Plumbers, fitters and maintenance hands need one pair of tongue-and-groove pliers that holds anything from a small nut to a 1½ inch steel pipe. They work under sinks and behind radiators, often with the other hand steadying the pipe. The pliers must therefore be set to a new size with the thumb of the hand that holds them, while the jaws are at the work. Once set, they must not jump to another size under a hard squeeze.

The handles should sit comfortably in one hand at every size. If the jaws slip off the work, the handles must not pinch the fingers. The tool gets wet, gritty and dropped, and is wiped and oiled now and then. It must reach behind pipes that run close to a wall.

This is a middle-priced tool for daily trade use. Cost matters, but not ahead of grip and life. The only thing that it must fit is the work itself.

| Target or limit | Value |
|---|---|
| Volume | 100,000 a year |
| Work | 5 mm nuts up to 1½ inch pipe, 48.3 mm outside |
| Jaws on flats, over that whole range | Within 3° of parallel |
| Span over both grips with work held | At most 100 mm |
| Gap between the grips, jaws empty, any setting | At least 10 mm |
| Force at mid-jaw, hand 150 mm from the pivot | At least 4 times the hand force |
| Strength | 400 N hand force at 150 mm, on work or on nothing, without permanent set |
| Thumb force to change size | At most 20 N |
| Length | At most 270 mm |
| Depth through the joint, front to back | At most 22 mm |
| Mass | At most 500 g |

# The design

**Keeping the handles in one hand**

I start with the span. A fixed pivot is cheapest, but with the middle of the jaw 31 mm from it, 48.3 mm of opening becomes 48.3 × 150 / 31 = 234 mm at the hand. The limit is 100 mm. So the pivot has to travel with the size of the work, and the lever only swings a few degrees to grip.

I run the pivot down a straight slot in the fixed lever, 43.5° to the tool's length, and set the fixed jaw square to it. Sliding then keeps the jaws' angle. The toothed faces lie 16.3 and 9.7 mm from the pivot, so the parallel gap is 6.6 mm at the second setting and changes by as much as the pivot travels. With the tips together at that setting, the moving jaw's teeth stand 8.6° to the fixed jaw's.

The 3° limit sets the steps. Work that falls halfway between two settings tilts the jaw by half a pitch over 31 mm. A 4 mm pitch gives 3.7°, and 3.1 mm gives 2.9°. I take 3.1 mm and 15 settings, which would put the parallel gap anywhere from 3.5 to 46.9 mm if the handles could always close that far. With the fixed jaw's teeth 0.5 mm nearer the pivot, the last setting would leave (48.3 − 46.4) / 31, or 3.5°, on the largest work. A 5 mm nut is held at (5 − 3.5) / 31, or 2.8°. The span is worst at the first settings, at most about 85 mm over the grips.

The hand at 150 mm gives 150 / 31.2 = 4.8 times its force. At 400 N the jaw presses with 1.92 kN. Adding the hand's own share along the slot, 400 × sin 43.5° = 275 N, the pivot is driven down the slot with 2.2 kN. That is the load that the lock must hold.

**A pivot that slides, yet cannot slip**

Plain curved tongues and grooves would hold that load, but the lever must be swung wide open to shift them, which takes the second hand. I want a lock that the thumb lifts.

Both levers are 6.75 mm thick where they lap, 13.5 mm together. A box joint, with one lever passing through the other, would support the pin on both sides, but one forging must then be opened and closed round the other. For a middle-priced tool I choose the lap. It has a catch: if the whole pin moved with the button, only the spring would hold the halves together. So the pin and a seat behind the slot are riveted into one fixed spool, and just a tongue and the button move along it.

The tongue is a ring of 18.4 mm diameter in a pocket of the moving lever's hub. The hub pushes on its rim. Four ribs under the ring, 1 mm high, drop into channels across both rails of the slot. Where the inner rail is narrowest, one rib finds about 6 mm of length on the two rails together. If it took everything alone, its 1.15 mm root would see 2,200 / (1.15 × 6) = 320 MPa of average shear. The loaded flanks are undercut by 7°, so that the load draws the tongue in instead of lifting it, and the spring carries none of it.

Two legs reach back through the 8.4 mm slot to the button. Pressing it 1.5 mm lifts the ribs 0.5 mm clear, and the pocket's floor ends the stroke. The slot's ends stop the legs 0.35 mm beyond the end settings, which is more than the ribs' play, so the ribs still take the load there.

The spring is 0.6 mm wire with three active coils, about 2.1 N/mm. Squeezed from 10 to 5.65 mm it gives 9 N, and about 12 N with the button pressed. It stands in a well 3.5 mm deep in the seat. Standing on the seat's back face instead, it would take the depth from 19.1 to 22.6 mm, over the limit.

**The squeeze with nothing in the jaws**

At the small settings the jaw tips meet and stop the handles. At the wide ones they cannot, so a crown on the moving lever lands on a cam along the fixed lever's inner edge. The cam swings outward toward the wide settings, where the handles lie closer.

Here two targets collide. At the last setting, parallel jaws would leave about 7 mm between the grips. I put the fingers first and let the jaws stay splayed, but under a 400 N squeeze neither target is met yet.

The stop is hard on the joint. 400 N at 150 mm, taken up about 15 mm from the pivot, is 4 kN. The tongue's legs and the seat's key, all 8.2 mm wide, pass it into the slot's wall. The seat needs the same 0.2 mm play as the legs, or the tongue bears alone.

**Pieces for 100,000 a year**

The two levers are drop forged in 42CrMo4, which gives tough handles and puts the jaw grooves, dish and steps in for nothing. They need 5° of draft and stock on every sliding face. The fixed lever's slot, ribs and teeth are broached. The moving lever's pocket and bores are milled and its teeth broached. Both are hardened to 50 HRC and ground flat.

Steel filling the whole outline of the grips would add some 10 cm³ to each handle and take the tool to about 550 g. I forge slim tapering tangs instead, and mould soft PVC grips to push on and bond. The taper lets the moulding core draw out.

The tongue has undercut ribs, flats and notches that would need several cuts each, so it is metal injection moulded in 42CrMo4 and hardened through to 48 HRC. The spring seat is moulded likewise and hardened to 34 HRC. The pin is cold headed, ground, and left soft at its hollow end. The button is turned from mild steel. The spring is coiled from music wire, so no piece is a catalogue part.

A screwed pin would let me open the joint, but its play would depend on how far it was turned, and the swinging lever could work it loose. The rivet's ground shoulder fixes the float at 0.2 mm. The price is a joint that cannot be serviced without drilling.

**Closing the joint**

The greased tongue goes on the ribs, legs through the slot, and the moving lever over it. The seat enters from behind between the legs and the pin from the front. With its head on an anvil, the pin's hollow end is flared down the spring's well. Then come the spring and the button, whose lip is closed into notches in the legs. The grips are glued on last, and the joint is oiled and tried at every setting.

**Where it lands**

The model that follows has none of the changes called for below. It can't be released until the handle, the stop and the inner rail are put right.

- **Volume:** not shown. The processes suit 100,000 a year, but the piece cost and the pace of each step must be worked out before release.
- **Work:** met. A 48.3 mm pipe is held at setting 14. Setting 15 meets its stop first on that size, and serves larger work.
- **Parallel within 3°:** missed on many sizes above about 35 mm. On 48.3 mm flats the jaws are (48.3 − 43.8) / 31 = 0.15, about 8° open. The stop must land later, so that wide jaws can close past parallel: the last setting then leaves (48.3 − 46.9) / 31, or 2.6°.
- **Span:** met as drawn, at most about 85 mm; to be checked again with the handle bent.
- **Gap:** met with a light hand, 11.2 mm at the closest and an estimated 10.6 mm with all play taken up. At 400 N I expect flexing to leave only 7 to 9 mm, which misses it. The moving lever's handle must be bent outward until 10 mm remain at 400 N with the later stop, which may take most of the 15 mm that the span has in hand.
- **Leverage:** met, 4.8.
- **Strength on work:** to be tested. The average shear is low, but I estimate peaks near 1,260 MPa at a rib's root if one rib works alone, not far under yield.
- **Strength on nothing:** missed locally. I expect the notch roots in the inner rail to yield on the spot from about 300 N. Whether the handles keep any set is to be tested. The inner rail must be widened until its notch roots stay below yield at 400 N, which adds a little weight and shifts the cam, so the crown must be cut back as far.
- **Thumb force:** met, 9 to 12 N.
- **Length:** met. It is 241.6 mm closed; the lever's end drops 29 mm at the widest setting, which keeps it under 257 mm.
- **Depth:** met, 19.1 mm from the hub's front to the button.
- **Mass:** met, about 420 g.
- **Life in daily use:** open. Fatigue at the tongue's rib roots must be worked out from the peak above, then tried with repeated squeezes.
- **Wet, grit and drops:** no proof yet. The levers are bare steel, and the channels leave grit just 0.25 mm under the tongue's ribs. Rust between oilings, and setting by the holding hand's thumb after grit and drops, are to be tested; if the tongue doesn't seat, the channels must be deepened.

One more point is unsettled: each lever is hardened once, so the teeth are 50 HRC like the body. A second pass on the teeth alone would keep them sharp longer on hard work. Cost may not go ahead of grip and life, so that pass must be added unless wear tests on pipe and hard nuts show that it isn't needed.

design.py (build123d, millimetres) builds the pieces and their assembly, and ends with product, the parts list, where each made piece names the folder of its shop programs. Its other words: bodies: what moves as one, the first standing still; joins: how the copies of a body hold; joints: a tree, each at 0 in the pose drawn; after: joints that move first; holds_by: the pair that keeps a setting, or hand, or load; stops: copies that meet at the end of a range; springs: their two ends; order: each copy with the way it comes from, and how far; show: about six seconds of the product at work; stands: false if it is held, hung or bolted down; set: formed after fitting; yearly: how many are made in a year; spec: the ratings, loads, sizes and flows of such a product.

FILE: design.py
"""Push-button tongue-and-groove pliers, 10 inch class.

Every piece is drawn lying flat: origin on the pivot at the second setting, +y toward the jaws, +z toward the front,
z = 0 on the rib tops. An outline is a list of corners (x, y, radius), a side view a list of (y, z, radius).
On the shank, u runs down the slot and v across it.
"""
from functools import cache
from math import cos, radians, sin, sqrt, tan

from build123d import *


# Both forgings
HALF_THICK = 6.75  # 13.5 over the joint
MILL_STOCK, GRIND_STOCK = 1.2, 0.2
FORGED = HALF_THICK + GRIND_STOCK
NOSE_TAPER = [(47, 4, 0), (25, FORGED, 80)]
DRAFT, EDGE_ROUND, FOOT_ROUND = 5, 0.6, 2
ROOT_ROUND = 0.5  # in the corners of pockets and steps, against quench cracks

# Slot and ribs
SLOT_ANGLE = 46.5
SLOT = Rot(0, 0, -SLOT_ANGLE)
SLOT_WIDTH, SLOT_CORNER = 8.4, 1.6
PIERCED_WIDTH, PIERCED_DRAFT = 5.4, 7  # the slot as forged and pierced
SETTINGS, PITCH = 15, 3.1
FIRST_SETTING, LAST_SETTING = -PITCH, (SETTINGS - 2) * PITCH
TONGUE_D, LEG_SPAN, OVERRUN = 18.4, 18, 0.35  # a leg's flat stops the slide; at the end settings the ribs bear before it
SLOT_MIDDLE = SLOT * Pos((FIRST_SETTING + LAST_SETTING) / 2, 0)
SLOT_LONG = LAST_SETTING - FIRST_SETTING + LEG_SPAN + 2 * OVERRUN
RIB_WIDTH, RIB_SPAN, FIELD_LONG, FIELD_CORNER = 1.4, 18.8, 64.6, 1.2
CHANNELS, CHANNEL_WIDTH = 20, PITCH - RIB_WIDTH
CHANNEL_DEPTH, UNDERCUT = 1.25, 7  # the loaded flank overhangs and draws the tongue in
CHANNEL_ROUND, RIB_ROUND = 0.4, 0.3  # a rib's edge clears the root of the tongue's rib
LEAD_LONG, LEAD_DEEP = 0.5, 0.35  # a slope on the other flank leads the tongue in

# Jaws: each frame has x toward the nose and z out of the toothed face
JAW_GAPE = 8.64  # the jaws are parallel when opened this far
UPPER_FACE, LOWER_FACE = 16.3, 9.7  # tooth tips from the pivot
UPPER_JAW = SLOT * Rot(0, 0, 90) * Rot(90, 0, 0) * Pos(0, 0, -UPPER_FACE)
LOWER_JAW = SLOT * Rot(0, 0, 90 + JAW_GAPE) * Rot(-90, 0, 0) * Pos(0, 0, LOWER_FACE)
JAW_ROOT, JAW_LONG = 17.5, 30
UPPER_GULLET, LOWER_GULLET = 18.7, 19.9  # the first of each jaw
TOOTH_PITCH = 2.25
GULLETS = range(11), 0, 35, 0.85  # 90 degree vees: which teeth, angle across the jaw, slope toward the nose, depth
CROSSHATCH = range(1, 10), 30, 30, 0.6


def uv(u, v, radius=0):
    """A corner on the shank."""
    corner = Vector(u, v).rotate(Axis.Z, -SLOT_ANGLE)
    return corner.X, corner.Y, radius


# Slotted half
SLOTTED_OUTLINE = [
    uv(-14.5, 19, 1.6), uv(-14.5, 43.7, 1.6), (18.7, 43.7, 3.5), (-2.4, 42.2, 54), (-20.8, 25.4, 14), (-23, 15.5, 10),  # jaw and heel
    uv(-13.6, -11.5, 12), uv(58, -11.5, 15), (31.6, -68, 20),  # inner edge
    (26.4, -188, 1.4), (30, -188, 1.4), (38.2, -148, 200), (44.4, -105, 200),  # tang
    (47.7, -58, 100), uv(55.7, 13.1, 16), uv(32.5, 13.1, 15), uv(23, 11.5, 40),  # outer edge
    uv(-17, 11.1, 1.5), uv(-17.2, 17, 1)]  # throat
# The pinch stop's cam is the wall of a ledge along the inner edge. It swings out at the wide settings, where the handles lie closer
STOP_CAM = [uv(63, -18), uv(59, -12.2, 10), uv(43.6, -9.2, 10), uv(22, -9.2, 2),
            uv(18.4, -7.1, 6), uv(4.5, -8.8, 5), uv(1, -18)]  # a hollow under the hub lets the jaws meet
LEDGE_Z = -4.25
CAM_CHAMFER = 0.6  # the ribs' ends clear the radius at the root of the stop's crown
PARTING = -2.5
STRIP_Z, LAP_Z, PAD_Z, MARGIN_Z = -0.8, -1.1, -0.5, -1.5  # forged levels, all clear of the hub
CRANK_Y, CRANK_ANGLE = -60, 1.2  # from here the handle bends toward the plane of the jaws
SLOTTED_SIDE = [(0, FORGED, 10), (-22, PAD_Z, 10), (CRANK_Y, PAD_Z, 100), (-190, 0.9, 0), (-190, -2.7, 0), (-54, -FORGED, 100)]
STEP_LINE, STRIP_LINE, LAP_FOOT = [(-30, 16.1), (0, 21.8)], [(-30, 11.1), (0, 16.8)], [(50, -25), (-30, -25)]
MARGIN = [(-24, 2.8, 0), (-15, 1.2, 0), uv(-13, -4), uv(-13, 16), uv(64, 16), uv(64, 6.5), uv(57, 9.2, 6), uv(53.4, 9.2, 2), uv(53.4, -10.2, 1.5), uv(58, -14), uv(0, -20)]
GUTTER, GUTTER_Z = [uv(-12, 8), uv(52, 8), uv(56, 10.3), uv(-12, 10.3)], -1.8  # along the outer ribs
PANEL = [(36.2, -45.3, 2.5), (44.2, -43.6, 2), (43.6, -61.3, 2.5), (35.5, -63.8, 2)]
PANEL_DEPTH, PANEL_DRAFT, MARGIN_DRAFT = 0.7, 35, 20
CROWN_CENTRE, CROWN_INNER, CROWN_OUTER = (20, -12.7), 46.5, 60
CROWN_TOP, CROWN_DROP = 7.1, 6
GROOVES, GROOVE_LONG, GROOVE_RADIUS, GROOVE_DEPTH, GROOVE_ANGLE = 7, 12, 0.8, 0.45, 169
FIRST_GROOVE, GROOVE_STEP = (-9, 25.7), (3, 2.3)

# Pivot half
PIVOT_OUTLINE = [
    (-15.5, 18.2, 18.5), (-15.5, -18, 100), (-14.8, -36, 100), (-15.1, -48, 100),  # hub and outer edge
    (-14.2, -80, 200), (-7.3, -135, 200), (-3.9, -176, 1.4), (-0.3, -176, 1.4), (0.2, -85, 200),  # tang
    (1.9, -59, 100), (6.3, -22.5, 35), (15.9, -2, 10), (15.6, 6, 8), (20.6, 16, 30),  # inner edge
    (23.4, 38.4, 1.4), (18.7, 42, 1.4), (5, 24, 1.4), (5, 18.2, 0.8)]  # jaw
PIVOT_SIDE = [(-30, FORGED, 40), (-53, 4.6, 40), (-178, 1.8, 0)]
BEVEL_ANGLE = 20
BEVEL_CREASE = [(25, 43, 4.5), (18.7, 35, 5.6), (13.5, 25, 6.6), (9, 12, 6.75), (8.4, 0, 6.75), (3, -15, 6.75), (-4.5, -31, 6.75), (-5.8, -43, 5.6), (-7, -56, 4.5)]
BEVEL_END = (-1.8, -178, 1.8)
ISLAND = [(0, 0, 9.5), (-3.6, -19.2, 3.7)]  # a teardrop is two circles (x, y, radius)
DISH_RIM = [(2.7, 0, 14.4), (-6, -31.2, 1)]
DISH_FLOOR, DISH_Z = [(0, 0, 9.9), (-4.2, -22, 2.6)], 5
JAW_WALL = [(3, 26, 0), (3, 13.7, 5), (26, 8, 0)]
STOP_WALL = [uv(26, -12), uv(19.3, -8.1, 1.5), uv(16.9, -7.7, 12), uv(12, -8.5, 8), (-22, -11, 0)]  # its crown lands on the cam with the grips over 10 apart
LAP = [(-22, 26, 0), *JAW_WALL, (26, -27, 0), *STOP_WALL]  # room for the shank on the back
STEP = [uv(30, -12.3), uv(2, -12.3), uv(2, -4), uv(30, -4)]  # the crown passes over the ledge
STEP_Z = LEDGE_Z + ROOT_ROUND
JAW_OPEN = 42  # the back of the lower jaw meets the shank at the second setting

# Pivot
HEAD_BORE, HEAD_ROUND = 15, 0.5
BORE, BOSS_D, HEAD_DEPTH = 6.5, 9, 1.7
PIN_PLAY, PLAY, END_PLAY = 0.1, 0.2, 0.03
FLOAT = 0.2  # the end plays of head, lap and flange together, fixed by the pin's ground shoulder
LEAD_IN = 0.5
SHOULDER_Z, COLLAR_D = -0.4, 7.6  # the pin's shoulder bears on a collar of the seat
TAIL_BORE, TAIL_PLAY, TAIL_ROUND = 4.5, 0.02, 0.3
HOLLOW_D, HOLLOW_Z, FLARE_D, FLARE_BORE = 2.5, -4.4, 6.2, 4  # the tail's hollow end is flared into the seat's countersink
TONGUE_THICK, STROKE = 2, 1.5
TONGUE_RIBS, TONGUE_RIB_WIDTH, TONGUE_RIB_HIGH, TONGUE_RIB_ROUND = 4, 1.4, 1, 0.25  # rounded at tip and root
LEG_IN, LEG_CORNER, MOULD_DRAFT = 5, 1.2, 0.5
SEAT_TOP, FLANGE_D, FLANGE_THICK = -1.4, 16.6, 2.4
BUTTON_D, BUTTON_HIGH, BUTTON_FLOOR, BUTTON_CHAMFER = 20, 4, 1.2, 0.6
LIP_HIGH, LIP_IN = 1.2, 0.7  # the button's rim is closed into a notch in each leg
SPRING_D, WIRE, COILS, SPRING_FREE = 6.5, 0.6, 3, 10
SPRING_BORE, SPRING_TOP, SPRING_RECESS = 6.8, -5.8, 0.3
POCKET_D = SKIRT_BORE = TONGUE_D + PLAY
POCKET_Z, TONGUE_BORE = TONGUE_THICK + STROKE, BOSS_D + 2 * PLAY
NECK_Z, FLANGE_Z = HALF_THICK - HEAD_DEPTH + END_PLAY, -HALF_THICK - FLOAT + 2 * END_PLAY
TAIL_D = TAIL_BORE - TAIL_PLAY
KEY_WIDTH, SEAT_LONG = SLOT_WIDTH - PLAY, 2 * LEG_IN - PLAY
BUTTON_Z = -HALF_THICK - STROKE - PLAY / 2
LIP_Z, THUMB_Z = BUTTON_Z - LIP_HIGH, BUTTON_Z - BUTTON_HIGH
LEG_Z = THUMB_Z + BUTTON_FLOOR
SPRING_FOOT = LEG_Z - SPRING_RECESS

# Grips: rows of (y, inner edge, crease, outer edge, half thickness)
PLAIN_ROWS = [
    (-46, 4, -9.3, -18.6, 7), (-61, 3.5, -9.7, -19, 7), (-76, 2.7, -10.1, -18.1, 6.7), (-91, 2, -9.6, -16.5, 6.3),
    (-106, 1.9, -8.3, -14.3, 5.9), (-121, 2.4, -5.9, -11.7, 5.4), (-136, 3.4, -2.7, -9, 5), (-150, 4.3, -0.4, -7.4, 4.6),
    (-162, 4.5, 0.5, -6.8, 4.2), (-171, 4, 0, -6.9, 3.7), (-177, 2.5, -1.7, -7.5, 3.2), (-181, 0.2, -3.6, -8.2, 2.8)]
POCKETED_ROWS = [
    (-59, 29.3, 42.6, 49.4, 7), (-74, 29.1, 42.2, 49, 7), (-89, 28.8, 41.4, 48.3, 6.7), (-104, 28.3, 40.3, 47.2, 6.3),
    (-119, 27.6, 38.6, 45.4, 5.9), (-134, 26.7, 36.3, 43.2, 5.5), (-149, 25.4, 33.4, 40.3, 5.1), (-163, 24.1, 30.8, 37.2, 4.7),
    (-175, 22.6, 28.9, 34.4, 4.2), (-184, 21.7, 28.3, 32.4, 3.7), (-191, 22.8, 28.6, 31.8, 3.1), (-195, 24.3, 28.8, 31.6, 2.7)]
PLAIN_MOUTH, POCKETED_MOUTH = [(-19, -47.9), (3.5, -61.3)], [(28.9, -73.4), (49, -61.9)]
GRIP_TIP, MOUTH_ROUND, GRIP_DRAFT = 3.4, 0.8, 3
GRIP_FACET, GRIP_ROUND = 0.32, 0.36  # the facet's fall and the edge radius, as shares of the half thickness
GRIP_POCKETS = [
    [(54, -67, 0), (32.7, -76.1, 5), (32.3, -99.8, 5), (54, -99.8, 0)],
    [(52, -100.4, 0), (31.8, -108, 5), (30.8, -129.4, 4.5), (52, -129.6, 0)],
    [(48, -129.3, 0), (30.1, -136.2, 4), (28.9, -154.8, 3.5), (48, -155.2, 0)],
    [(43, -154.4, 0), (28.1, -159.5, 3), (26, -175.9, 3), (43, -177, 0)]]
GRIP_POCKET_DEPTH, GRIP_POCKET_DRAFT = 0.7, 15
CRANK = Location((0, CRANK_Y, (PAD_Z - HALF_THICK) / 2), (-CRANK_ANGLE, 0, 0)) * Pos(0, -CRANK_Y, 0)  # the pocketed grip's place
PLAIN_SLIP, POCKETED_SLIP = 0.7, -3.2  # degrees from -y to the lines along which the grips slip on
PIVOT_HEIGHT = 198.5
HAND_FORCE, HAND_REACH = 400, 150  # N, at mm from the pivot


def outline(corners):
    """A face with its own radius at each corner."""
    with BuildSketch(mode=Mode.PRIVATE) as sketch:
        with BuildLine():
            FilletPolyline([c[:2] for c in corners], radius=[c[2] for c in corners], close=True)
        make_face()
    return sketch.face()


def teardrop(circles, z):
    """Two circles and their tangents."""
    (a, ra), (b, rb) = [(Vector(x, y, z), r) for x, y, r in circles]
    way, lean = (b - a).normalized(), (ra - rb) / (b - a).length
    left, right = [way * lean + way.cross(Vector(0, 0, s)) * sqrt(1 - lean**2) for s in (1, -1)]
    with BuildLine(mode=Mode.PRIVATE) as rim:
        ThreePointArc(a + right * ra, a - way * ra, a + left * ra)
        Line(a + left * ra, b + left * rb)
        ThreePointArc(b + left * rb, b + way * rb, b + right * rb)
        Line(b + right * rb, a + right * ra)
    return Face(rim.wire())


def slab(profile):
    """What lies inside a side view (y, z, radius)."""
    return extrude(Plane.YZ.offset(-60) * outline(profile), 120, dir=(1, 0, 0), mode=Mode.PRIVATE)


def rear(profile):
    """The rear edge of a side view that is symmetric."""
    return [(y, -z, r) for y, z, r in reversed(profile)]


def drafted(face, z, to, taper=DRAFT):
    """Extrudes a face from the level z to another, narrowing by the draft."""
    block = Solid.extrude(face.translate((0, 0, z - face.center().Z)), (0, 0, to - z))
    return block.draft(block.faces().sort_by(Axis.Z)[1:-1], Plane((0, 0, z), z_dir=(0, 0, to - z)), taper) if taper else block


def rim(part, way):
    """The edges round the front (1) or the back (-1) of a forging."""
    edges = [edge for face in part.faces() if way * face.normal_at().Z > 0.8 for edge in face.edges()]
    return [edge for edge in edges if edges.count(edge) == 1]


def recess(face, level, foot=FOOT_ROUND, taper=DRAFT):
    """The room of a step or pocket from the front down to a level, rounded at its foot."""
    block = drafted(face, HALF_THICK + 1, level, taper)
    return block.fillet(foot, block.faces().sort_by(Axis.Z)[0].edges())


def rack_profile():
    """Rib tops and undercut channels, as corners (u, z, radius) about the slot's middle."""
    half, overhang, end = CHANNEL_WIDTH / 2, CHANNEL_DEPTH * tan(radians(UNDERCUT)), FIELD_LONG / 2
    channel = [(-half - LEAD_LONG, 0, 0), (-half, -LEAD_DEEP, 0), (-half, -CHANNEL_DEPTH, CHANNEL_ROUND),
               (half + overhang, -CHANNEL_DEPTH, CHANNEL_ROUND), (half, 0, RIB_ROUND)]
    rack = [((n - (CHANNELS - 1) / 2) * PITCH + u, z, r) for n in range(CHANNELS) for u, z, r in channel]
    return [(-end, 0, 0), *rack, (end, 0, 0)]


def grind_faces():
    """Takes the stock off the front and the back of a forging."""
    for way in (1, -1):
        split(bisect_by=Plane((0, 0, way * HALF_THICK), z_dir=(0, 0, way)), keep=Keep.BOTTOM)


def vees(jaw, first, cut):
    """The root of each vee of one cut: y runs along it, and its flanks lie on x and z."""
    teeth, angle, slope, depth = cut
    return [jaw * Pos(first + n * TOOTH_PITCH, 0, -depth) * Rot(0, 0, angle) * Rot(0, -slope, 0) for n in teeth]


def cut_jaw(jaw, first):
    """Flattens a jaw, then cuts its gullets and the crosshatch."""
    corner = (Align.MIN, Align.CENTER, Align.MIN)
    with Locations(jaw * Pos(JAW_ROOT, 0)):
        Box(JAW_LONG, 3 * HALF_THICK, 2, align=corner, mode=Mode.SUBTRACT)
    for cut in (GULLETS, CROSSHATCH):
        with Locations(vees(jaw, first, cut)):
            Box(1.6, 3 * HALF_THICK, 1.2, align=corner, mode=Mode.SUBTRACT)


@cache
def flank_relief():
    """The crown of the upper jaw's flank and its deburring grooves, as solids to cut away."""
    with BuildPart() as crown:
        with BuildSketch(Plane((*CROWN_CENTRE, CROWN_TOP), x_dir=(1, 0, 0), z_dir=(0, -1, 0))):
            with BuildLine():
                arc = TangentArc((CROWN_INNER, 0), (CROWN_OUTER, -CROWN_DROP), tangent=(1, 0))
                Polyline(arc @ 0, (CROWN_OUTER, 0), arc @ 1)
            make_face()
        revolve(axis=Axis((*CROWN_CENTRE, 0), (0, 0, 1)), revolution_arc=150)
    flank = slab([*NOSE_TAPER, (0, FORGED, 0), (0, 0, 0), (NOSE_TAPER[0][0], 0, 0)]) - crown.part
    reliefs = [crown.part]
    for n in range(GROOVES):
        start, way = Vector(FIRST_GROOVE) + n * Vector(GROOVE_STEP), Vector(GROOVE_LONG, 0).rotate(Axis.Z, GROOVE_ANGLE)
        spots = [flank.find_intersection_points(Axis(start + way * f + (0, 0, 10), (0, 0, -1)))[0][0] for f in (0, 0.45, 1)]
        with BuildPart() as groove:
            with BuildLine():
                path = ThreePointArc([spot + (0, 0, GROOVE_RADIUS - GROOVE_DEPTH) for spot in spots])
            with BuildSketch(Plane(path @ 0, x_dir=path.normal(), z_dir=path % 0)):
                Circle(GROOVE_RADIUS)
            sweep()
            with Locations(Plane(path @ 0, x_dir=(0, 0, 1), z_dir=path.normal())):
                Sphere(GROOVE_RADIUS + 0.02)
        reliefs.append(groove.part)
    return reliefs


@cache
def slotted_forging():
    """Upper jaw, shank and tang as forged, trimmed and pierced."""
    with BuildPart() as forging:
        add([drafted(outline(SLOTTED_OUTLINE), PARTING, way * (HALF_THICK + 1)) for way in (1, -1)])
        add(slab([*NOSE_TAPER, *SLOTTED_SIDE, *rear(NOSE_TAPER)]), mode=Mode.INTERSECT)
        fillet(rim(forging, 1) + rim(forging, -1), EDGE_ROUND)
        for relief in flank_relief():
            add([relief, relief.mirror(Plane.XY)], mode=Mode.SUBTRACT)  # the back mirrors the front
        add(recess(outline([(*p, 0) for p in STEP_LINE + LAP_FOOT]), STRIP_Z), mode=Mode.SUBTRACT)  # step under the jaw
        add(drafted(outline([(*p, 0) for p in STRIP_LINE + LAP_FOOT]), HALF_THICK + 1, LAP_Z), mode=Mode.SUBTRACT)
        add(drafted(outline(MARGIN), 0, MARGIN_Z, MARGIN_DRAFT), mode=Mode.SUBTRACT)  # margins beside the ribs
        add(drafted(outline(GUTTER), MARGIN_Z, GUTTER_Z, MARGIN_DRAFT), mode=Mode.SUBTRACT)
        add(drafted(outline(PANEL), PAD_Z + 0.1, PAD_Z - PANEL_DEPTH, PANEL_DRAFT), mode=Mode.SUBTRACT)
        with BuildSketch(SLOT_MIDDLE, mode=Mode.PRIVATE) as field:
            RectangleRounded(FIELD_LONG, RIB_SPAN, FIELD_CORNER)
        add(drafted(field.sketch.face(), GUTTER_Z, MILL_STOCK))  # the ribs are broached from this pad
        with BuildSketch(SLOT_MIDDLE, mode=Mode.PRIVATE) as pierced:
            RectangleRounded(SLOT_LONG - SLOT_WIDTH + PIERCED_WIDTH, PIERCED_WIDTH, SLOT_CORNER)
        add([drafted(pierced.sketch.face(), PARTING, to, -PIERCED_DRAFT) for to in (2 * MILL_STOCK, -HALF_THICK - 1)], mode=Mode.SUBTRACT)
    return forging.part


def make_slotted_half():
    with BuildPart() as half:
        add(slotted_forging())
        with BuildSketch(SLOT_MIDDLE):
            RectangleRounded(SLOT_LONG, SLOT_WIDTH, SLOT_CORNER)
        extrude(amount=HALF_THICK + 1, both=True, mode=Mode.SUBTRACT)
        with BuildSketch(SLOT_MIDDLE * Rot(90, 0, 0)):
            add(outline([(-FIELD_LONG / 2, HALF_THICK, 0), *rack_profile(), (FIELD_LONG / 2, HALF_THICK, 0)]))
        extrude(amount=RIB_SPAN / 2 + 3, both=True, mode=Mode.SUBTRACT)
        add(recess(outline(STOP_CAM), LEDGE_Z, ROOT_ROUND, 0), mode=Mode.SUBTRACT)
        add(drafted(outline(STOP_CAM), -CAM_CHAMFER, CAM_CHAMFER, -45), mode=Mode.SUBTRACT)
        cut_jaw(UPPER_JAW, UPPER_GULLET)
        grind_faces()
    return half.part


@cache
def pivot_forging():
    """Lower jaw, hub and tang as forged and trimmed."""
    side = NOSE_TAPER + PIVOT_SIDE
    slope = Vector(1, 0, -tan(radians(BEVEL_ANGLE)))
    with BuildPart() as bevel:
        with BuildSketch(Plane.YZ):
            with BuildLine():
                *crease, end = [(y, z - x * slope.Z) for x, y, z in (*BEVEL_CREASE, BEVEL_END)]
                Spline(crease)
                Polyline(crease[-1], end, (end[0], 20), (crease[0][0], 20), crease[0])
            make_face()
        extrude(amount=26, dir=slope, both=True)
    with BuildPart() as forging:
        add(drafted(outline(PIVOT_OUTLINE), 0, HALF_THICK + 1))
        add(slab(side + rear(side)), mode=Mode.INTERSECT)
        fillet(rim(forging, 1), EDGE_ROUND)
        add(bevel.part, mode=Mode.SUBTRACT)
        mirror(about=Plane.XY)  # the back is bevelled like the front
        loft([teardrop(DISH_FLOOR, DISH_Z), teardrop(DISH_RIM, HALF_THICK + 2 * GRIND_STOCK)], mode=Mode.SUBTRACT)
        add(drafted(teardrop(ISLAND, 0), DISH_Z, FORGED))
        forged_lap = [(x, y + MILL_STOCK * (y < 0), r) for x, y, r in LAP]  # leaves stock on the pinch stop
        add(recess(outline(forged_lap), MILL_STOCK - END_PLAY).mirror(Plane.XY), mode=Mode.SUBTRACT)
    return forging.part

def make_pivot_half():
    with BuildSketch(mode=Mode.PRIVATE) as pocket:  # the tongue's, round a boss that carries the bore
        Circle(POCKET_D / 2)
        Circle(BOSS_D / 2, mode=Mode.SUBTRACT)
    with BuildPart() as half:
        add(pivot_forging())
        for face, level in ((outline(LAP), END_PLAY), (outline(STEP), STEP_Z), (pocket.face(), POCKET_Z)):  # milled from the back
            add(recess(face, -level, ROOT_ROUND, 0).mirror(Plane.XY), mode=Mode.SUBTRACT)
        add(recess(Face(Wire.make_circle(HEAD_BORE / 2)), HALF_THICK - HEAD_DEPTH, ROOT_ROUND, 0), mode=Mode.SUBTRACT)  # seat of the pin's head
        with Locations((0, 0, HALF_THICK - HEAD_DEPTH)):
            CounterSinkHole(BORE / 2, BORE / 2 + LEAD_IN, HALF_THICK, 90)
        cut_jaw(LOWER_JAW, LOWER_GULLET)
        grind_faces()
    return half.part


def grip_section(y, inner, crease, outer, high):
    """The front half of a grip's section: flat, then a facet that falls toward the outer edge."""
    way = 1 if outer > inner else -1
    lean, edge = way * high * tan(radians(GRIP_DRAFT)), min(high * GRIP_ROUND, 0.7 * abs(crease - inner))
    corners = [(inner, y, 0), (inner + lean, y, high), (crease, y, high), (outer - lean, y, high * (1 - GRIP_FACET)), (outer, y, 0)]
    with BuildLine(mode=Mode.PRIVATE) as section:
        FilletPolyline(corners, radius=[edge, edge, edge * 0.7])
        Line(corners[-1], corners[0])
    return section.wire()

def smooth(rows):
    """Puts a row between each two, on the curve through their neighbours."""
    wide = [[2 * a - b for a, b in zip(*rows[:2])], *rows, [2 * b - a for a, b in zip(*rows[-2:])]]
    middles = [[(9 * (b + c) - a - d) / 16 for a, b, c, d in zip(*wide[n:n + 4])] for n in range(len(rows) - 1)]
    return [row for pair in zip(rows, middles) for row in pair] + rows[-1:]


def grip_body(rows, inset=0):
    """The front half of a solid grip, closed by a dome."""
    y, *across, high = rows[-1]
    middle, drift = (across[0] + across[2]) / 2, (sum(across) - sum(rows[-2][1:4])) / 3 / (rows[-2][0] - y)
    dome = [(y - GRIP_TIP * sqrt(1 - f * f), *(middle + (x - middle) * f + drift * GRIP_TIP * (1 - f) / 2 for x in across), high * f) for f in (0.8, 0.5, 0.15)]
    rows = [(y, a + inset, b, c - inset / 4, h - inset) for y, a, b, c, h in rows] + ([] if inset else dome)
    return Solid.make_loft([grip_section(*row) for row in smooth(rows)])


def mouth_plane(mouth):
    """The slanted open end of a grip; its normal points toward the jaws."""
    along = Vector(mouth[1]) - Vector(mouth[0])
    return Plane(origin=mouth[0], x_dir=along, z_dir=(-along.Y, along.X, 0))


def grip_front(rows, mouth, pockets=()):
    """The front half of a grip's outside; the back mirrors it"""
    with BuildPart() as grip:
        add(grip_body(rows))
        split(bisect_by=mouth_plane(mouth), keep=Keep.BOTTOM)
        fillet(grip.faces().filter_by(mouth_plane(mouth))[0].edges().sort_by(Axis.Z)[1:], MOUTH_ROUND)
        if pockets:
            with BuildPart(mode=Mode.SUBTRACT):
                add([drafted(outline(pocket), rows[0][-1] + 0.2, -0.1, GRIP_POCKET_DRAFT) for pocket in pockets])
                add(grip_body(rows, GRIP_POCKET_DEPTH), mode=Mode.SUBTRACT)
    return grip.part


def make_plain_grip():
    with BuildPart() as grip:
        add(grip_front(PLAIN_ROWS, PLAIN_MOUTH))
        mirror(about=Plane.XY)
        add(pivot_forging(), mode=Mode.SUBTRACT)
    return grip.part


def make_pocketed_grip():
    with BuildPart() as grip:
        add(grip_front(POCKETED_ROWS, POCKETED_MOUTH, GRIP_POCKETS))
        mirror(about=Plane.XY)
        add(CRANK.inverse() * slotted_forging(), mode=Mode.SUBTRACT)
    return grip.part


def pin_profile(tip=None, stock=0):
    """Head, journal, shoulder and hollow tail as corners (radius, z, round). The tail is flared, or runs straight to the level of a tip."""
    head, journal, tail, hollow = (HEAD_BORE - PLAY) / 2, (BORE - PIN_PLAY) / 2 + stock, TAIL_D / 2 + stock, HOLLOW_D / 2
    flare = [(tail, SPRING_TOP + FLARE_D / 2 - tail, 0), (FLARE_D / 2, SPRING_TOP, 0), (FLARE_BORE / 2, SPRING_TOP, 0), (hollow, SPRING_TOP + FLARE_BORE / 2 - hollow, 0)]
    end = [(tail, tip, 0), (hollow, tip, 0)] if tip else flare
    return [(0, HALF_THICK, 0), (head, HALF_THICK, HEAD_ROUND), (head, NECK_Z - stock, HEAD_ROUND), (journal, NECK_Z - stock, ROOT_ROUND),
            (journal, SHOULDER_Z - stock, 0), (tail, SHOULDER_Z - stock, TAIL_ROUND), *end, (hollow, HOLLOW_Z, 0), (0, HOLLOW_Z, 0)]


def make_pivot_pin(tip=None):
    """A shoulder rivet: the spring seat is clamped between its shoulder and its flared end."""
    with BuildPart() as pin:
        with BuildSketch(Plane.XZ):
            add(outline(pin_profile(tip)))
        revolve(axis=Axis.Z)
    return pin.part


def leg_window():
    """The room between the tongue's legs."""
    return drafted(Face.make_rect(2 * LEG_IN, 4 * TONGUE_D), 0, LEG_Z, -MOULD_DRAFT)


def make_tongue():
    """A ribbed ring with two legs that key it in the slot and carry the button; x runs along the slot. It is the same either way round."""
    radius, tip, lean = TONGUE_D / 2, TONGUE_RIB_WIDTH / 2, TONGUE_RIB_HIGH * tan(radians(UNDERCUT))
    lip, skirt = SKIRT_BORE / 2 - LIP_IN, SKIRT_BORE / 2
    with BuildPart() as legs:
        with BuildSketch() as plan:
            Circle(radius)
            Rectangle(2 * TONGUE_D, KEY_WIDTH, mode=Mode.INTERSECT)
            fillet(plan.vertices().filter_by(lambda v: abs(v.Y) > 1), LEG_CORNER)
        extrude(amount=LEG_Z)
        chamfer(legs.faces().sort_by(Axis.Z)[0].edges(), LEAD_IN)
        with BuildSketch(Plane.XZ):  # notch for the button's lip
            Polygon((skirt, LIP_Z), (skirt, BUTTON_Z + LIP_HIGH), (lip, BUTTON_Z + PLAY), (lip, BUTTON_Z), align=None)
        revolve(axis=Axis.Z, mode=Mode.SUBTRACT)
        with GridLocations(LEG_SPAN + TONGUE_D, 0, 2, 1):  # flats that face the slot's ends and run out in the notch
            Box(TONGUE_D, KEY_WIDTH, -BUTTON_Z, align=(Align.CENTER, Align.CENTER, Align.MAX), mode=Mode.SUBTRACT)
        add(leg_window(), mode=Mode.SUBTRACT)
    flank = [(tip, -TONGUE_RIB_HIGH, TONGUE_RIB_ROUND), (tip - lean, 0, TONGUE_RIB_ROUND), (PITCH / 2, 0, 0), (PITCH / 2, TONGUE_THICK / 2, 0)]
    with BuildPart() as tongue:
        with BuildSketch(Plane.XZ), GridLocations(PITCH, 0, TONGUE_RIBS, 1):
            add(outline(flank + [(-x, z, r) for x, z, r in reversed(flank)]))
        extrude(amount=radius, both=True)
        Cylinder(radius, 2 * TONGUE_THICK, mode=Mode.INTERSECT)
        Cylinder(radius, TONGUE_THICK, align=(Align.CENTER, Align.CENTER, Align.MIN))
        add(legs.part)
        Hole(TONGUE_BORE / 2)
        chamfer(tongue.faces().sort_by(Axis.Z)[-1].edges(), ROOT_ROUND)
    return tongue.part


def seat_outside():
    """A flange that bridges the slot, a key that runs in it between the tongue's legs, and a collar inside the tongue's ring."""
    with BuildPart() as seat:
        with BuildSketch(Plane.XY.offset(FLANGE_Z)):
            Circle(FLANGE_D / 2)
            Rectangle(SEAT_LONG, 2 * FLANGE_D, mode=Mode.INTERSECT)
        extrude(amount=-FLANGE_THICK)
        with BuildSketch(Plane.XY.offset(FLANGE_Z)):
            Rectangle(SEAT_LONG, KEY_WIDTH)
        extrude(amount=SEAT_TOP - FLANGE_Z, taper=MOULD_DRAFT)
        with BuildSketch(Plane.XY.offset(SEAT_TOP)):
            Circle(COLLAR_D / 2)
        extrude(amount=SHOULDER_Z - SEAT_TOP, taper=MOULD_DRAFT)
    return seat.part


def make_spring_seat(hole=TAIL_BORE, mouth=TAIL_ROUND):
    """The pin is riveted into it, at the floor of a well for the spring."""
    with BuildPart() as seat:
        add(seat_outside())
        with Locations(Pos(0, 0, FLANGE_Z - FLANGE_THICK) * Rot(180, 0, 0)):
            CounterBoreHole(hole / 2, SPRING_BORE / 2, SPRING_TOP - FLANGE_Z + FLANGE_THICK)
        with Locations(Pos(0, 0, SPRING_TOP) * Rot(180, 0, 0)):
            CounterSinkHole(hole / 2, FLARE_D / 2, counter_sink_angle=90)
        if mouth:
            chamfer(seat.faces().sort_by(Axis.Z)[-1].inner_wires()[0].edges(), mouth)
    return seat.part


def make_button(lip_in=LIP_IN, rim=BUTTON_Z):
    """A cup that slides on over the tongue's legs; its lip is drawn as closed."""
    outer, inner, well = BUTTON_D / 2, SKIRT_BORE / 2, SPRING_BORE / 2
    with BuildPart() as button:
        with BuildSketch(Plane.XZ):
            Polygon((0, THUMB_Z), (outer, THUMB_Z), (outer, LIP_Z), (outer - lip_in, rim), (inner - lip_in, rim), (inner, LIP_Z), (inner, LEG_Z),
                    (well, LEG_Z), (well, SPRING_FOOT), (0, SPRING_FOOT), align=None)
        revolve(axis=Axis.Z)
        chamfer(button.faces().sort_by(Axis.Z)[0].edges(), BUTTON_CHAMFER)
    return button.part


def make_return_spring():
    with BuildPart() as spring:
        with BuildSketch():
            Circle(SPRING_D / 2)
            Circle(SPRING_D / 2 - WIRE, mode=Mode.SUBTRACT)
        extrude(amount=SPRING_TOP - SPRING_FOOT)
    return spring.part


if __name__ == "__main__":
    upright = Location((0, 0, PIVOT_HEIGHT), (90, 0, 0))
    assembly = Compound(children=[
        upright * make_slotted_half(),  # Slotted half-1
        upright * make_pivot_half(),  # Pivot half-1
        upright * CRANK * make_pocketed_grip(),  # Pocketed grip-1
        upright * make_plain_grip(),  # Plain grip-1
        upright * make_pivot_pin(),  # Pivot pin-1
        upright * SLOT * make_tongue(),  # Tongue-1
        upright * SLOT * make_spring_seat(),  # Spring seat-1
        upright * SLOT * make_button(),  # Button-1
        upright * Pos(0, 0, SPRING_FOOT) * make_return_spring(),  # Return spring-1
    ])

PIVOT, FRONT, BACK = [0, 0, PIVOT_HEIGHT], [0, -1, 0], [0, 1, 0]
product = {
    "name": "Push-button tongue-and-groove pliers",
    "yearly": 100000,
    "pieces": {
        "Slotted half": {"folder": "slotted_half", "material": "alloy steel 42CrMo4", "finish": "steel"},
        "Pivot half": {"folder": "pivot_half", "material": "alloy steel 42CrMo4", "finish": "steel"},
        # The grips' PVC is plasticised, and stretches over the forgings' scatter
        "Pocketed grip": {"folder": "pocketed_grip", "material": "PVC", "finish": "#4fa8ee plastic"},
        "Plain grip": {"folder": "plain_grip", "material": "PVC", "finish": "#4fa8ee plastic"},
        "Pivot pin": {"folder": "pivot_pin", "material": "alloy steel 42CrMo4", "finish": "blackened steel", "set": True},
        "Tongue": {"folder": "tongue", "material": "alloy steel 42CrMo4", "finish": "blackened steel"},
        "Spring seat": {"folder": "spring_seat", "material": "alloy steel 42CrMo4", "finish": "blackened steel"},
        "Button": {"folder": "button", "material": "mild steel S235", "finish": "blackened steel", "set": True},
        "Return spring": {"folder": "return_spring", "material": "spring steel", "finish": "steel"},
    },
    "bodies": {
        "frame": ["Slotted half-1", "Pocketed grip-1"],
        "pivot": ["Pivot pin-1", "Spring seat-1"],
        "lever": ["Pivot half-1", "Plain grip-1"],
        "lock": ["Tongue-1", "Button-1"],
    },
    "joins": [
        # The tangs are degreased before the grips are glued on
        ["Pocketed grip-1", "Slotted half-1", "glue"],
        ["Plain grip-1", "Pivot half-1", "glue"],
        ["Pivot pin-1", "Spring seat-1", "stake"],
        ["Button-1", "Tongue-1", "stake"],
    ],
    "joints": [
        # The rated grip thrusts 2.2 kN down the slot, into the tongue's rim; on the pinch stop, legs and seat share up to 3.9 kN across it
        {"name": "adjust", "type": "slide", "on": "frame", "moves": "pivot", "at": PIVOT, "axis": [cos(radians(SLOT_ANGLE)), 0, -sin(radians(SLOT_ANGLE))],
         "range": [FIRST_SETTING - OVERRUN, LAST_SETTING + OVERRUN], "after": {"button": STROKE, "jaw": 18}, "holds_by": ["Tongue-1", "Slotted half-1"]},
        # The range is the second setting's; at the last the jaw swings from 13 degrees, on the pinch stop, to 38
        {"name": "jaw", "type": "hinge", "on": "pivot", "moves": "lever", "at": PIVOT, "axis": BACK, "range": [0, JAW_OPEN], "holds_by": "hand"},
        {"name": "button", "type": "slide", "on": "pivot", "moves": "lock", "at": PIVOT, "axis": FRONT, "range": [0, STROKE]},
    ],
    "stops": [
        {"joint": "adjust", "at": FIRST_SETTING - OVERRUN, "between": ["Tongue-1", "Slotted half-1"]},
        {"joint": "adjust", "at": LAST_SETTING + OVERRUN, "between": ["Tongue-1", "Slotted half-1"]},
        {"joint": "jaw", "at": 0, "between": ["Pivot half-1", "Slotted half-1"]},
        {"joint": "jaw", "at": JAW_OPEN, "between": ["Pivot half-1", "Slotted half-1"]},
        {"joint": "button", "at": 0, "between": ["Tongue-1", "Slotted half-1"]},
        {"joint": "button", "at": STROKE, "between": ["Tongue-1", "Pivot half-1"]},
    ],
    "springs": [{"copy": "Return spring-1", "from": ["pivot", [0, -SPRING_TOP, PIVOT_HEIGHT]], "to": ["lock", [0, -SPRING_FOOT, PIVOT_HEIGHT]]}],
    "order": [
        {"put": ["Slotted half-1"]},
        {"put": ["Tongue-1"], "from": FRONT, "travel": 20},
        {"put": ["Pivot half-1"], "from": FRONT, "travel": 20},
        {"put": ["Spring seat-1"], "from": BACK, "travel": 15},
        {"put": ["Pivot pin-1"], "from": FRONT, "travel": 15},
        {"put": ["Return spring-1"], "from": BACK, "travel": 15},
        {"put": ["Button-1"], "from": BACK, "travel": 15},
        {"put": ["Pocketed grip-1"], "from": [tan(radians(POCKETED_SLIP)), -tan(radians(CRANK_ANGLE)), -1], "travel": 130},
        {"put": ["Plain grip-1"], "from": [tan(radians(PLAIN_SLIP)), 0, -1], "travel": 130},
    ],
    "show": [
        {"move": {"jaw": 24}, "seconds": 0.7},
        {"move": {"button": STROKE}, "seconds": 0.3},
        {"move": {"adjust": LAST_SETTING}, "seconds": 1},
        {"move": {"button": 0}, "seconds": 0.3},
        {"move": {"jaw": 14}, "seconds": 0.7},
        {"move": {"jaw": 24}, "seconds": 0.7},
        {"move": {"button": STROKE}, "seconds": 0.3},
        {"move": {"adjust": 0}, "seconds": 1},
        {"move": {"button": 0}, "seconds": 0.3},
        {"move": {"jaw": 0}, "seconds": 0.7},
    ],
    "stands": False,
    # 4.8 : 1 at the middle of the jaws. They close past parallel from 3.5 to 37.6 mm; the last setting grips 50.8 mm pipe with them 6 degrees open
    "spec": {"size": [None, 19.1, 241.6], "grams": 420,
             "loads": [{"on": "Plain grip-1", "newtons": HAND_FORCE, "way": [1, 0, 0], "at": [-7.4, 0, PIVOT_HEIGHT - HAND_REACH]}]},
}
